Hand-over note after the visit to the foot-care clinic group

They need nail nippers for trimming thick toenails and ingrown corners: a plier-type hand tool with slender, pointed jaws that slide under the side of the nail. Their present tools bend at the points and come back from sterilising stiff or loose. They and their resellers would take 50,000 a year.

What they ask for:

- At rest, the tool lies in a steriliser tray compartment of 150 x 90 mm. It must also fit the 150 mm length when shut.
- Mass: 80 g at most, since staff hold it for hours.
- Cutting edge: at least 13 mm long.
- At rest the points stand at least 10 mm apart. Shut, the pair is no more than 1.5 mm wide at the very tip.
- A 50 N squeeze gives at least 100 N at the points, often with only the front 2 mm in the nail. The points must not bend. Staff hold the tool far back, with the middle of the squeeze about 30 mm from the handle ends.
- A strong hand reaches 220 N with a thick nail along the whole edge. Nothing may take a set.
- It opens again by itself, one-handed. With the jaws shut and empty, it pushes back with 3 to 10 N where the hand squeezes.
- Held shut against a light, the edges show no gap over 0.05 mm.
- Between clients it is washed, steamed at 134 °C and oiled. It must not rust. Staff will not adjust it or take it apart.

The maker is an ordinary instrument firm. It has machining, presswork, heat treatment, grinding, polishing and hand-fitting benches, and it buys in castings, forgings, mouldings, turned parts, wire goods, coatings and standard fasteners.

**Design reasoning**

**Leverage inside the tray**

The brief fixes the ratio first: 100 N at the points from 50 N means at least 2 to 1. I put the points 31 mm from the pivot and the handle ends 99 mm behind it. The squeeze then acts about 70 mm back, and 50 x 70 / 31 gives 113 N at the points. At the heel of the edge, 15.8 mm out, it gives 222 N.

Longer handles would still fit. At the full 150 mm each handle gains 20 mm and the points get about 145 N. But 40 mm more handle at about 44 mm² adds 14 g, which takes the tool to about 84 g, over the limit. Longer jaws lose too: at 40 mm, 50 N gives only 88 N.

The points need 18.6° to stand 10 mm apart. I choose 21°, which gives 11.3 mm and a width of 77 mm over the bowed handles.

The worst squeeze in the brief is 220 N; I size for 250 N. At mid-edge, 23.4 mm out, the cut takes 250 x 70 / 23.4 = 748 N, and the pivot carries the sum, 998 N.

**Keeping two edges in one plane**

A lap joint is the simple choice: two half-thickness levers on one screw. In a head 8 mm thick the halves are 4 mm each, with their centres 4 mm apart, so 998 N makes a couple of 4 N·m that tries to tip the jaws. The pivot's heads have to hold the halves together against it. I choose a box joint instead. The outer lever has a 3 mm slot between two 2.5 mm cheeks, and the inner lever passes through it as a 2.96 mm web. The load on the pivot is then symmetrical, and the cheeks guide both faces of the web. They must also hold the twist of the cut: the edges lie in the top face, 4 mm above the middle of the web, and 748 N x 4 mm is 3 N·m.

The slot crosses the box at 45°, from the side where the other jaw leaves to the side where the other handle leaves, so solid steel still joins the cheeks at the outer lever's own jaw and at its own handle. The shoulders of the inner lever stand 1 mm clear of the cheek ends when shut, with 1 mm root radii. A horn on the web meets the rear end of the slot at 21° and stops the opening.

The edges themselves must be the closing stop. Each is a 35° wedge, 15.2 mm long, hollowed out from below. Behind the heel the jaws fall away from each other, and the bevel is ground on into that relief. Without this run-out a blunt land would stay at the heel and hold the edges open.

Each point ends in a flat 0.5 mm wide and at most 0.3 mm high. The flank fills out quickly to about 1.4 mm, 2 mm behind it, because cuts on the points alone bend the jaw there.

**Levers: hard all through**

The weakest handle section is the neck, 7.2 x 4.5 mm with rounded sides, 52 mm from the hand. Its section modulus is about 15.4 mm³, so 250 x 52 / 15.4 = 845 MPa. Annealed 420 stainless yields at about 345 MPa, so hardening only the edges will not do. Both levers are 420 at 52 HRC throughout, which yields at about 1,400 MPa and holds an edge.

At 50,000 a year forging dies pay. Investment casting would also give the rounded handles, but pores could open when the cheeks are spread, or show in the ground edge. Forging asks for one flat parting, draft, rounded sections and stock on the fitting faces. The grip is up to 10.5 mm wide and 5.7 mm thick, with a flat inner face that is milled. The outer lever's slot is milled and then broached flat. The inner lever's web is milled from both sides, and its shoulders open sideways so that the cutter can run through.

**A pivot nobody can loosen**

A screw pivot could be tightened, but staff will not adjust it, and its slot collects dirt. I use a countersunk rivet of 2.96 mm in a 3 mm bore, ground flush with the cheeks. At 998 N its two sections of 6.88 mm² see 73 MPa in shear.

The tail must spread from 2.96 to 5 mm, 1.7 times, without splitting. Annealed 304 wire takes that, and it stays soft when the levers are hardened around it. Its shear yield is about 118 MPa. With 250 N on the heel alone the pin carries 250 x (1 + 70 / 15.8) = 1,358 N, or 99 MPa. Bending is closer: with both ends held across the 3 mm slot, 1,358 x 3 / 8 over 2.55 mm³ is 200 MPa, against a yield of 205. That is too near to call, as the ends may be held less firmly: the pin has to be tested for a set at this load, and made thicker if it takes one. It is cold headed with one head; the other is formed in place.

**Two leaves that hold each other**

A coil spring at the joint would trap dirt. A single leaf of the same length and thickness would have to take the whole movement and would rub on the far handle. So each handle carries a leaf, and the two meet midway, a tab in a fork. Each then takes half the movement.

The leaves are 0.55 mm 420 strip, tapering from 7.6 to 5 mm and tempered to 48 HRC. I estimate 910 MPa in them when shut, against a yield of about 1,300; twice the bending would pass it. Yield says nothing of fatigue, though: the leaves flex at every cut, so their life, above all at the screw hole, is to be tested. Thinner strip is no way out: force falls with the cube of thickness, so 0.5 mm keeps only 75%, too little for the return push.

The tab is 1.7 mm wide in a 2.2 mm notch. Each leaf is bent 3° further than it sits, so the pair still presses together when open. A progressive die makes both; only the tip differs.

Each leaf is held by a bought M2.5 x 3 slotted pan head screw in A2, with a locking patch rated for 150 °C. Through the leaf, 2.45 mm of thread is left, about one diameter. The hole is blind, so the palm meets a smooth handle.

**Shutting the box around its neighbour**

The inner jaw and shoulder block are thicker than the slot, so the levers cannot simply be slid together.

1. Heat the soft outer lever's box to about 780 °C and spread its cheeks.
2. Pass the inner jaw through, swing the web into place and press the cheeks flat.
3. Drill, ream and countersink the pair in line, and rivet it.
4. Harden and temper the pair whole, then lap the joint free.
5. Grind the faces and bevels, hone the edges together, polish and passivate.
6. Screw in the forked leaf, lay the tab of the other in it and screw that one in.

**Against the brief**

- Tray, 150 x 90 mm: met, 130 mm long when shut and 77 mm wide at rest.
- Mass, 80 g: met, about 9 cm³ of steel at 7.75 g/cm³, 70 g.
- Edge, 13 mm: met, 15.2 mm.
- Points: met, 11.3 mm apart open and 1.0 mm wide together when shut.
- 100 N at the points from 50 N: to be tested, for it is close. The leaves push back with about 4.1 N at the hand, which takes 9 N off the 113 N and leaves 104 N before friction in the joint.
- Points not bending at 50 N on the front 2 mm: to be tested. I estimate 830 MPa. Above about 80 N of squeeze there they will bend. That stays open: the clinics must tell us how hard they squeeze on the points alone, and if it is more, the flank behind the point must be thicker.
- 220 N along the whole edge: to be tested. The highest stress is at the ends of the slot, an estimated 1,385 MPa at 250 N and so about 1,220 at 220 N. There is little beyond that.
- Return push, 3 to 10 N: to be tested, for it is close at the worst place. Leaves of 0.5 mm would give 3.1 N at nominal size, but only 2.6 N with thin strip and a bend at the flat end of its tolerance. The 0.55 mm strip gives 4.1 N, and 2.6 x 1.1³ = 3.5 N at the worst. It costs 10% more stress in the leaves and 2 N at the points. The joint's friction comes off the push and has to be measured: 0.5 N of it at the hand would use up the margin.
- Edge gap, 0.05 mm: to be tested. It rests on honing by hand.
- Opens by itself: to be tested. Fully open, only the 3° of preload is left of about 15.5° of bending, so roughly 4.1 x 3 / 15.5 = 0.8 N at the hand, and the joint's friction must stay below it. A leaf pushed aside by hand can unhook; whether the next squeeze hooks it again is to be tested.
- Steam and rust: to be tested. All pieces are stainless, but the joint is a crevice and needs its oil. Repeated cycles must show that it turns neither stiff nor loose.
- No adjustment: met. The soft pin is the piece that will wear, and its life is to be tested.

Two more trade-offs remain. The hardened slot cannot be ground, so the 0.04 mm of web play depends on lapping. And the screwdriver has to lean 4° to pass the opposite handle.

design.py (build123d, millimetres) builds the pieces and their assembly, and ends with product, the parts list, where each made piece names the folder of its shop programs. Its other words: bodies: what moves as one, the first standing still; joins: how the copies of a body hold; joints: a tree, each at 0 in the pose drawn; flexible: thin and springy; stops: copies that meet at the end of a range; loops: pins that close a linkage; order: each copy with the way it comes from, and how far; show: about six seconds of the product at work; stands: false if it is held, hung or bolted down; set: formed after fitting; limbs: a latch, tab or flap that bends as part of its piece; yearly: how many are made in a year; spec: the ratings, loads, sizes and flows of such a product; turn: leaves its place by turning.

FILE: design.py
"""Nail nippers: two forged levers in a box joint, opened by two leaf springs."""
from functools import cache
from math import cos, degrees, radians, sin, tan

from build123d import *


# A lever is drawn closed: pivot at the origin, jaw toward -Y, flat face of the jaw up.
OPENING = 21  # degrees between the levers at rest

# Head
THICK = 8
BOX_WIDTH, BOX_TAPER = 10.2, 2  # at the pivot; degrees a side
TIP_Y, POINT_W, POINT_H = -31, 0.5, 0.3  # the point ends in a small flat
NOSE, NOSE_R = (1.5, -29), 10  # the flank is full behind the point, to bear a bite there
KNEE_Y, FLANK_R, KNEE_R = -15, 30, 6  # from here the jaw tapers, at its side and below
HEEL_Y, RUN_OUT = -15.8, 0.6  # rear end of the cutting edge; the run-out of its bevel, which is not used
THROAT = (0.8, -11.1)  # relief behind the edge
CROTCH = (-0.6, 11.4)  # where the cheeks meet the handle
SLANT, CHEEK_R = 30, 0.6  # ends of the cheeks: their angle, and the radius of their free corners
CORNER_R = 1.6  # inside corners of the outline
BREAK = 0.3  # chamfer on the long edges of the box

# Hollow under the jaw
WEDGE = 35  # angle of the cutting edge
HOLLOW = [(-8, -36), (2.6, -36), (3.2, -14), (-1.5, -10), (-8, -10)]  # outline at the underside
HOLLOW_DRAFT, HOLLOW_R = 18, 1.5

# Box joint: slotted flat, spread hot to pass the inner jaw, and shut again before the pair is drilled and hardened
SLOT, PLAY = 3, 0.04  # the play comes off the web and off the pin
WEB = SLOT - PLAY
SLOT_SLANT, SLOT_L = 45, 16  # the slot crosses the box aslant
SLOT_FRONT, SLOT_R = -10, 0.5  # its front wall, from the pivot and square to that slant
MOUTH_R, MOUTH = 12.5, [(10.8, 2.5), (10.8, 11)]  # its run-out into the handle: radius, and path of the centre
WEB_R = 1  # root of the shoulders, and their gap to the ends of the cheeks when closed
WEB_WIDEST = 1  # from here the web narrows toward its jaw
GUSSET, GUSSET_R = [(-1.8, -10.2), (0, -12.4)], 4  # the web passes its front shoulder, clear of the cheek
WEB_NECK = 1.3  # it reaches so far past the middle on its way to the handle
HORN_Y, HORN_SLOPE, STOP_SLOPE = 6.3, 13, 10  # the web's horn, and the slot's rear end where they meet
PIVOT_D, SINK_D = 3, 5  # H7 pivot hole and its countersinks

# Handle: its flat inner face runs straight, bows inward and ends straight.
ROOT = (-0.3, 15)
SPLAY, STRAIGHT, BOW_R, BOW, TAIL = 19, 51.5, 48, 29, 14
NECK_AT, END_AT = 3, 87  # along the inner face
STEP_AT, GRIP_AT = 25.6, 26  # the step up to the grip
END_R = 0.7
# Half of the forged section, in shares of thickness and width. It rounds in toward 0, where the inner face is cut.
SECTION = [(-0.2, 0), (-0.11, 0.28), (0, 0.42), (0.25, 0.5), (0.8, 0.35), (1, 0)]
# Thickness and width, at even steps
BLEND = [(7, 12), (5.4, 8.9), (4.7, 7.5), (4.5, 7.2)]
NECK = [BLEND[-1], (4.7, 7.7), (5, 8.2)]
GRIP = [(5.4, 8.5), (5.6, 8.9), (5.7, 9.3), (5.6, 9.7), (5.3, 10.2), (4.8, 10.5), (4.2, 10.1), (3.2, 8.1), (1.8, 2.8)]

# Leaf springs: the screw at the origin, the arm toward +Y
SCREW_AT = 48.5  # along the handle
LEAF_T = 0.55
LEAF_HOLE = 2.7  # ISO 273 fine clearance for M2.5
ROOT_L, ROOT_W, ARM_W = 10, 7.6, 5
LEAF_SIDE = [(1.1, -ROOT_L, 1.5), (ROOT_W / 2, -5, 11), (ROOT_W / 2, 4, 40), (ARM_W / 2, 20, 40)]  # x, y, radius
LEAF_FLAT, LEAF_R, LEAF_BEND = 4, 35, 20.5
FLEX_Y, FLEX = 8, 12.5  # the arm yields about this place, by so many degrees at most
PRELOAD = 3  # degrees that a free leaf is bent further
NOTCH_W, PRONG_L, TIP_R = 2.2, 3.5, 0.7
TAB_W, TAB_L = 1.7, 2

# Slotted screw with a domed pan head, JIS B 1101
HEAD_D, HEAD_SIDE, HEAD_H, DRIVE_W, DRIVE_DEPTH = 4.5, 1.1, 1.7, 0.8, 0.9
SCREW_D, SCREW_PITCH, SCREW_L = 2.5, 0.45, 3  # ISO 262 M2.5 x 0.45
TAP_DEPTH, CORE_DEPTH = 3.2, 3.9  # blind M2.5 hole in each handle


def side(y, hand=1):
    """The point on the right (1) or left (-1) side of the box at y."""
    return Vector(hand * (BOX_WIDTH / 2 + y * tan(radians(BOX_TAPER))), y)


def cheek_corner(start, hand):
    """Where the slanted end of a cheek, from throat or crotch, reaches that side of the box."""
    return side(start[1] + (start[0] - side(start[1], hand).X) * tan(radians(SLANT)), hand)


@cache
def inner_line():
    with BuildLine() as line:
        straight = PolarLine(ROOT, STRAIGHT, 90 + SPLAY)
        bow = JernArc(straight @ 1, straight % 1, BOW_R, -BOW)
        PolarLine(bow @ 1, TAIL, direction=bow % 1)
    return line.wire()


def station(along):
    """The plane across the handle, with x from its inner face outward."""
    share = along / inner_line().length
    heading = inner_line() % share
    return Plane(inner_line() @ share, x_dir=heading.rotate(Axis.Z, 90), z_dir=heading)


def spring_seat():
    """The plane of the handle's inner face at the screw, with y toward the joint."""
    across = station(SCREW_AT)
    return Plane(across.origin, x_dir=(0, 0, 1), z_dir=-across.x_dir)


def contour(front, rear):
    """The machined outline, from the shoulder round the jaw and down the inside of the handle.

    front, rear: the corners before and after the jaw, each with its radius.
    """
    corners = [*front, ((0, TIP_Y), 0), ((POINT_W, TIP_Y), 0), (NOSE, NOSE_R), (side(KNEE_Y), FLANK_R), *rear]
    with BuildLine() as line:
        FilletPolyline(side(ROOT[1], -1), *[at for at, _ in corners], ROOT, radius=[r for _, r in corners])
        add(inner_line())
    return line.wire()


def box_contour(corner_r=CORNER_R):
    return contour([(cheek_corner(THROAT, -1), CHEEK_R), (THROAT, corner_r), ((0, HEEL_Y), 0)],
                   [(cheek_corner(CROTCH, 1), CHEEK_R), (CROTCH, corner_r)])


def web_contour(corner_r=CORNER_R):
    horn = side(HORN_Y)
    notch = (WEB_NECK, HORN_Y - (horn.X - WEB_NECK) * tan(radians(HORN_SLOPE)))
    neck = (WEB_NECK, ROOT[1] - (WEB_NECK - ROOT[0]) / tan(radians(SPLAY)))
    return contour([(side(WEB_WIDEST, -1), 0), *[(at, GUSSET_R) for at in GUSSET]],
                   [(horn, 0), (notch, corner_r), (neck, 0)])


def taper():
    """The underside of the jaw in side view, from the throat to the point."""
    with BuildLine() as line:
        FilletPolyline((THROAT[1], -THICK / 2), (KNEE_Y, -THICK / 2), (TIP_Y, THICK / 2 - POINT_H), radius=KNEE_R)
    return line.wire()


def lofted(start, end, rows):
    with BuildPart() as body:
        for i, (thick, width) in enumerate(rows):
            half = [(x * thick, y * width) for x, y in SECTION]
            with BuildSketch(station(start + (end - start) * i / (len(rows) - 1))):
                with BuildLine():
                    Spline(*half, *[(x, -y) for x, y in half[-2::-1]], tangents=[(0, 1)] * 2, tangent_scalars=[1, 1])
                make_face()
        loft()
    return body.part


@cache
def handle():
    """Blend, neck, step and grip, as forged."""
    grip = lofted(GRIP_AT, END_AT, GRIP)
    return [lofted(0, NECK_AT, BLEND), lofted(NECK_AT, STEP_AT, NECK), lofted(STEP_AT, GRIP_AT, [NECK[-1], GRIP[0]]),
            fillet(grip.faces().sort_by(Axis.Y)[-1].edges(), END_R)]


def bevel_plane():
    return Plane((0, 0, THICK / 2), z_dir=(-sin(radians(WEDGE)), 0, -cos(radians(WEDGE))))


def hollow():
    """The room under the jaw; its floor is the bevel of the cutting edge."""
    with BuildPart() as room:
        with BuildSketch(Plane.XY.offset(-THICK / 2)):
            Polygon(*HOLLOW, align=None)
        extrude(amount=THICK + 0.5)
        draft(room.faces().filter_by(Axis.Z, reverse=True), Plane.XY.offset(-THICK / 2), HOLLOW_DRAFT)
        fillet(room.edges().filter_by(Plane.XY, reverse=True).sort_by(Axis.X)[-1], HOLLOW_R)
        split(bisect_by=bevel_plane())
    return room.part


def lever(outline):
    """What both levers share, with the jaw on the right and the box still solid."""
    blend, *shank = handle()
    with BuildSketch() as plan:
        with BuildLine():
            add(outline)
            Polyline(inner_line() @ 1, (-40, 100), (-40, ROOT[1]), side(ROOT[1], -1))
        make_face()
    with BuildPart() as part:
        add(blend)
        Box(60, 60, THICK, mode=Mode.INTERSECT)
        add(shank)
        extrude(plan.sketch, amount=THICK, both=True, mode=Mode.INTERSECT)
        with BuildSketch():  # head
            add(plan.sketch)
            split(bisect_by=station(0), keep=Keep.BOTTOM)
        extrude(amount=THICK / 2, both=True)
        with BuildSketch(Plane.YZ):  # taper under the jaw
            with BuildLine():
                add(taper())
                Polyline(taper() @ 1, (TIP_Y, -THICK), taper() @ 0)
            make_face()
        extrude(amount=BOX_WIDTH, both=True, mode=Mode.SUBTRACT)
        add(hollow(), mode=Mode.SUBTRACT)
        with BuildSketch(*[Plane(side(0, hand), (0, 0, 1), side(1, hand) - side(0, hand)) for hand in (1, -1)]):
            with GridLocations(THICK, 0, 2, 1):  # chamfers
                RegularPolygon(BREAK, 4)
        extrude(amount=ROOT[1], both=True, mode=Mode.SUBTRACT)
        with Locations(spring_seat()):
            Hole(SCREW_D / 2, TAP_DEPTH)
            Hole((SCREW_D - SCREW_PITCH) / 2, CORE_DEPTH)
    return part.part


def stop_centre():
    """Centre of the arc that ends the slot where the horn stands when the jaws are open."""
    return (side(HORN_Y, -1) - Vector(0, MOUTH_R).rotate(Axis.Z, -STOP_SLOPE)).rotate(Axis.Z, -OPENING)


def make_outer_lever():
    solid = lever(box_contour())
    with BuildPart() as part:
        add(solid)
        with BuildSketch(Plane.YZ.rotated((0, 0, SLOT_SLANT))):
            with Locations((SLOT_FRONT + SLOT_L / 2, 0)):
                RectangleRounded(SLOT_L, SLOT, SLOT_R)
        extrude(amount=2 * BOX_WIDTH, both=True, mode=Mode.SUBTRACT)
        with BuildSketch():
            SlotArc(Edge.make_line(*MOUTH), 2 * MOUTH_R)
            with Locations(stop_centre()):
                Circle(MOUTH_R)
        extrude(amount=SLOT / 2, both=True, mode=Mode.SUBTRACT)
        with Locations(Plane.XY.offset(THICK / 2), Plane.YX.offset(THICK / 2)):
            CounterSinkHole(PIVOT_D / 2, SINK_D / 2, counter_sink_angle=90)
    return part.part


def shoulders():
    """The walls of the recess for a cheek: round the root of the jaw, and round the root of the handle."""
    walls = []
    for way, start, end in ((1, THROAT, (0, HEEL_Y)), (-1, CROTCH, ROOT)):
        across = Vector(way, 0).rotate(Axis.Z, SLANT)
        shoulder = Axis(Vector(-start[0], start[1]) + WEB_R * across.rotate(Axis.Z, -90), across)
        inside = Axis(start, Vector(end) - start)
        corner = shoulder.intersect(inside)
        with BuildLine() as wall:
            FilletPolyline(corner + 2 * BOX_WIDTH * across, corner, corner + BOX_WIDTH * inside.direction,
                           radius=CHEEK_R)
        walls.append(wall.wire())
    return walls


def make_inner_lever():
    solid = lever(web_contour())
    front, rear = shoulders()
    with BuildPart() as recess:
        with BuildSketch(Plane.XY.offset(WEB / 2)):
            with BuildLine():
                add([front, rear])
                Line(front @ 0, rear @ 1)
                Line(rear @ 0, front @ 1)
            make_face()
        extrude(amount=THICK)
        fillet(recess.edges().group_by(Axis.Z)[0], WEB_R)
        mirror(about=Plane.XY)
    with BuildPart() as part:
        add(solid)
        add(recess.part, mode=Mode.SUBTRACT)
        Hole(PIVOT_D / 2)
        mirror(about=Plane.YZ, mode=Mode.REPLACE)
    return part.part


def make_pivot_pin():
    shank, rim = (PIVOT_D - PLAY) / 2, SINK_D / 2
    with BuildPart() as part:
        with BuildSketch(Plane.XZ):
            Polygon((0, 0), (shank, 0), (shank, THICK / 2 - rim + shank), (rim, THICK / 2), (0, THICK / 2), align=None)
            mirror(about=Plane.XZ)
        revolve(axis=Axis.Z)
    return part.part


def leaf_knee():
    """The plane of a leaf's upper face where its bend ends, with y along the arm."""
    turn = radians(LEAF_BEND)
    return Plane((0, LEAF_FLAT + LEAF_R * sin(turn), LEAF_T + LEAF_R * (1 - cos(turn))),
                 x_dir=(1, 0, 0), z_dir=(0, -sin(turn), cos(turn)))


def leaf_reach():
    """Length of the arm to where the leaves cross, midway between the open handles."""
    knee = Rot(Z=OPENING / 2) * spring_seat().location * leaf_knee().location
    return -knee.position.X / sin(radians(OPENING / 2 + SPLAY + LEAF_BEND))


def leaf():
    """What both springs share, up to where they cross."""
    with BuildPart() as part:
        with BuildSketch(Plane.YZ):
            with BuildLine():
                flat = Line((SCREW_AT - STRAIGHT, LEAF_T), (LEAF_FLAT, LEAF_T))
                JernArc(flat @ 0, (-1, 0), BOW_R - LEAF_T, -degrees(ROOT_L / BOW_R))  # follows the handle's bow
                bend = JernArc(flat @ 1, (1, 0), LEAF_R, LEAF_BEND)
                PolarLine(bend @ 1, leaf_reach(), LEAF_BEND)
                offset(amount=LEAF_T, side=Side.RIGHT)
            make_face()
        extrude(amount=ROOT_W, both=True)
        with BuildSketch():
            with BuildLine():
                edge = FilletPolyline((0, -ROOT_L), *[(x, y) for x, y, _ in LEAF_SIDE], (ARM_W / 2, SCREW_AT),
                                      radius=[r for _, _, r in LEAF_SIDE])
                Line(edge @ 1, (0, SCREW_AT))
                mirror(about=Plane.YZ)
            make_face()
        extrude(amount=LEAF_R, both=True, mode=Mode.INTERSECT)
        Hole(LEAF_HOLE / 2)
    return part.part


def make_forked_spring():
    with BuildPart() as part:
        add(leaf())
        with BuildSketch(leaf_knee()) as prongs:
            with Locations((0, leaf_reach() + PRONG_L / 2)):
                Rectangle(ARM_W, PRONG_L)
                Rectangle(NOTCH_W, PRONG_L, mode=Mode.SUBTRACT)
            fillet(prongs.vertices().group_by(Axis.Y)[-1], TIP_R)
        extrude(amount=-LEAF_T)
    return part.part


def make_tabbed_spring():
    with BuildPart() as part:
        add(leaf())
        with BuildSketch(leaf_knee()) as tab:
            with Locations((0, leaf_reach() + TAB_L / 2)):
                Rectangle(TAB_W, TAB_L)
            fillet(tab.vertices().group_by(Axis.Y)[-1], TIP_R)
        extrude(amount=-LEAF_T)
    return part.part


def make_screw():
    with BuildPart() as part:
        with BuildSketch(Plane.XZ):
            with BuildLine():
                dome = TangentArc((0, HEAD_H), (HEAD_D / 2, HEAD_SIDE), tangent=(1, 0))
                Polyline(dome @ 1, (HEAD_D / 2, 0), (SCREW_D / 2, 0), (SCREW_D / 2, -SCREW_L), (0, -SCREW_L), dome @ 0)
            make_face()
        revolve(axis=Axis.Z)
        with Locations((0, 0, HEAD_H)):
            Box(DRIVE_W, 2 * HEAD_D, 2 * DRIVE_DEPTH, mode=Mode.SUBTRACT)
    return part.part


LIFT = max(width for _, width in GRIP) / 2
LEFT = Location((0, 0, LIFT), (0, 0, OPENING / 2))
RIGHT = Location((0, 0, LIFT), (0, 0, -OPENING / 2))
LEFT_SEAT = LEFT * spring_seat().location
RIGHT_SEAT = RIGHT * Rot(Y=180) * spring_seat().location
CROSSING = LEFT_SEAT * leaf_knee().location * Pos(Y=leaf_reach())

if __name__ == "__main__":
    screw = make_screw()
    assembly = Compound(children=[
        LEFT * make_outer_lever(),  # Outer lever-1
        RIGHT * make_inner_lever(),  # Inner lever-1
        LEFT * make_pivot_pin(),  # Pivot pin-1
        LEFT_SEAT * make_forked_spring(),  # Forked spring-1
        RIGHT_SEAT * make_tabbed_spring(),  # Tabbed spring-1
        LEFT_SEAT * Pos(Z=LEAF_T) * screw,  # Screw-1
        RIGHT_SEAT * Pos(Z=LEAF_T) * screw,  # Screw-2
    ])

SQUEEZE, FULL_SQUEEZE, HAND_ARM = 50, 250, 70  # newtons on the handles, in use and at most, so far from the pivot
STEEL = {"material": "stainless steel 420", "finish": "stainless steel"}
RIVET_STEEL = {**STEEL, "material": "stainless steel 304"}  # annealed wire, whose tail spreads without splitting

product = {
    "name": "Nail nippers",
    "yearly": 50000,
    "pieces": {
        "Outer lever": {"folder": "outer_lever", **STEEL},
        "Inner lever": {"folder": "inner_lever", **STEEL},
        "Pivot pin": {"folder": "pivot_pin", **RIVET_STEEL, "set": True},
        "Forked spring": {"folder": "forked_spring", **STEEL, "flexible": True},
        "Tabbed spring": {"folder": "tabbed_spring", **STEEL, "flexible": True},
        "Screw": {"bought": "slotted pan head screw JIS B 1101 M2.5x3 A2, with locking patch for 150 C",
                  "material": "stainless steel 304", "finish": "stainless steel",
                  "threads": [{"male": True, "d": SCREW_D, "pitch": SCREW_PITCH,
                               "from": [0, 0, 0], "to": [0, 0, -SCREW_L]}]},
    },
    "bodies": {"outer": ["Outer lever-1", "Pivot pin-1", "Forked spring-1", "Screw-1"],
               "inner": ["Inner lever-1", "Tabbed spring-1", "Screw-2"]},
    "joins": [["Pivot pin-1", "Outer lever-1", "stake"]],
    "joints": [{"name": "squeeze", "type": "hinge", "on": "outer", "moves": "inner",
                "at": [0, 0, LIFT], "axis": [0, 0, 1], "range": [0, OPENING]}],
    # Open, the horn of the web meets the rear end of the slot; closed, the cutting edges meet.
    "stops": [{"joint": "squeeze", "at": at, "between": ["Inner lever-1", "Outer lever-1"]} for at in (0, OPENING)],
    "limbs": [{"name": name, "of": copy, "box": [[-ROOT_W, FLEX_Y, 0], [ROOT_W, SCREW_AT, LEAF_R]],
               "at": (seat * Pos(0, FLEX_Y, LEAF_T)).position, "axis": -seat.x_axis.direction, "range": [0, FLEX]}
              for name, copy, seat in (("fork", "Forked spring-1", LEFT_SEAT), ("tab", "Tabbed spring-1", RIGHT_SEAT))],
    # No pin: the tab rocks in the bottom of the fork, where the preload of the leaves keeps it
    "loops": [{"between": ["fork", "tab"], "at": CROSSING.position, "axis": [0, 0, 1]}],
    "order": [
        {"put": ["Inner lever-1"]},
        # Both levers are still soft. The box is spread hot, goes over the inner jaw onto the web and is pressed flat.
        {"put": ["Outer lever-1"], "from": -RIGHT.y_axis.direction, "travel": 45,
         "turn": {"at": (LEFT * Pos(-12, 1)).position, "axis": [0, 0, 1], "angle": 90 - SLOT_SLANT - OPENING}},
        # The pair is reamed through and riveted, then hardened, lapped in, ground, sharpened and polished as one.
        {"put": ["Pivot pin-1"], "from": [0, 0, 1], "travel": 15},
        {"put": ["Forked spring-1"], "from": LEFT_SEAT.z_axis.direction, "travel": 5},
        # At both screws the driver leans 4 degrees, to pass the end of the other handle.
        {"put": ["Screw-1"], "from": LEFT_SEAT.z_axis.direction, "travel": 8},
        {"put": ["Tabbed spring-1"], "from": [0, 1, 0], "travel": 8},
        {"put": ["Screw-2"], "from": RIGHT_SEAT.z_axis.direction, "travel": 8},
    ],
    "show": [{"move": {"squeeze": to}, "seconds": 1.5} for to in (OPENING, 0, OPENING, 0)],
    "stands": False,  # held in the hand
    "spec": {"grams": 70,
             "work": [{"drive": "squeeze", "by": "hand", "out": "squeeze", "travel": OPENING,
                       "newtons": SQUEEZE * HAND_ARM}],  # N mm
             "loads": [{"joint": "squeeze", "newtons": FULL_SQUEEZE}]},
}
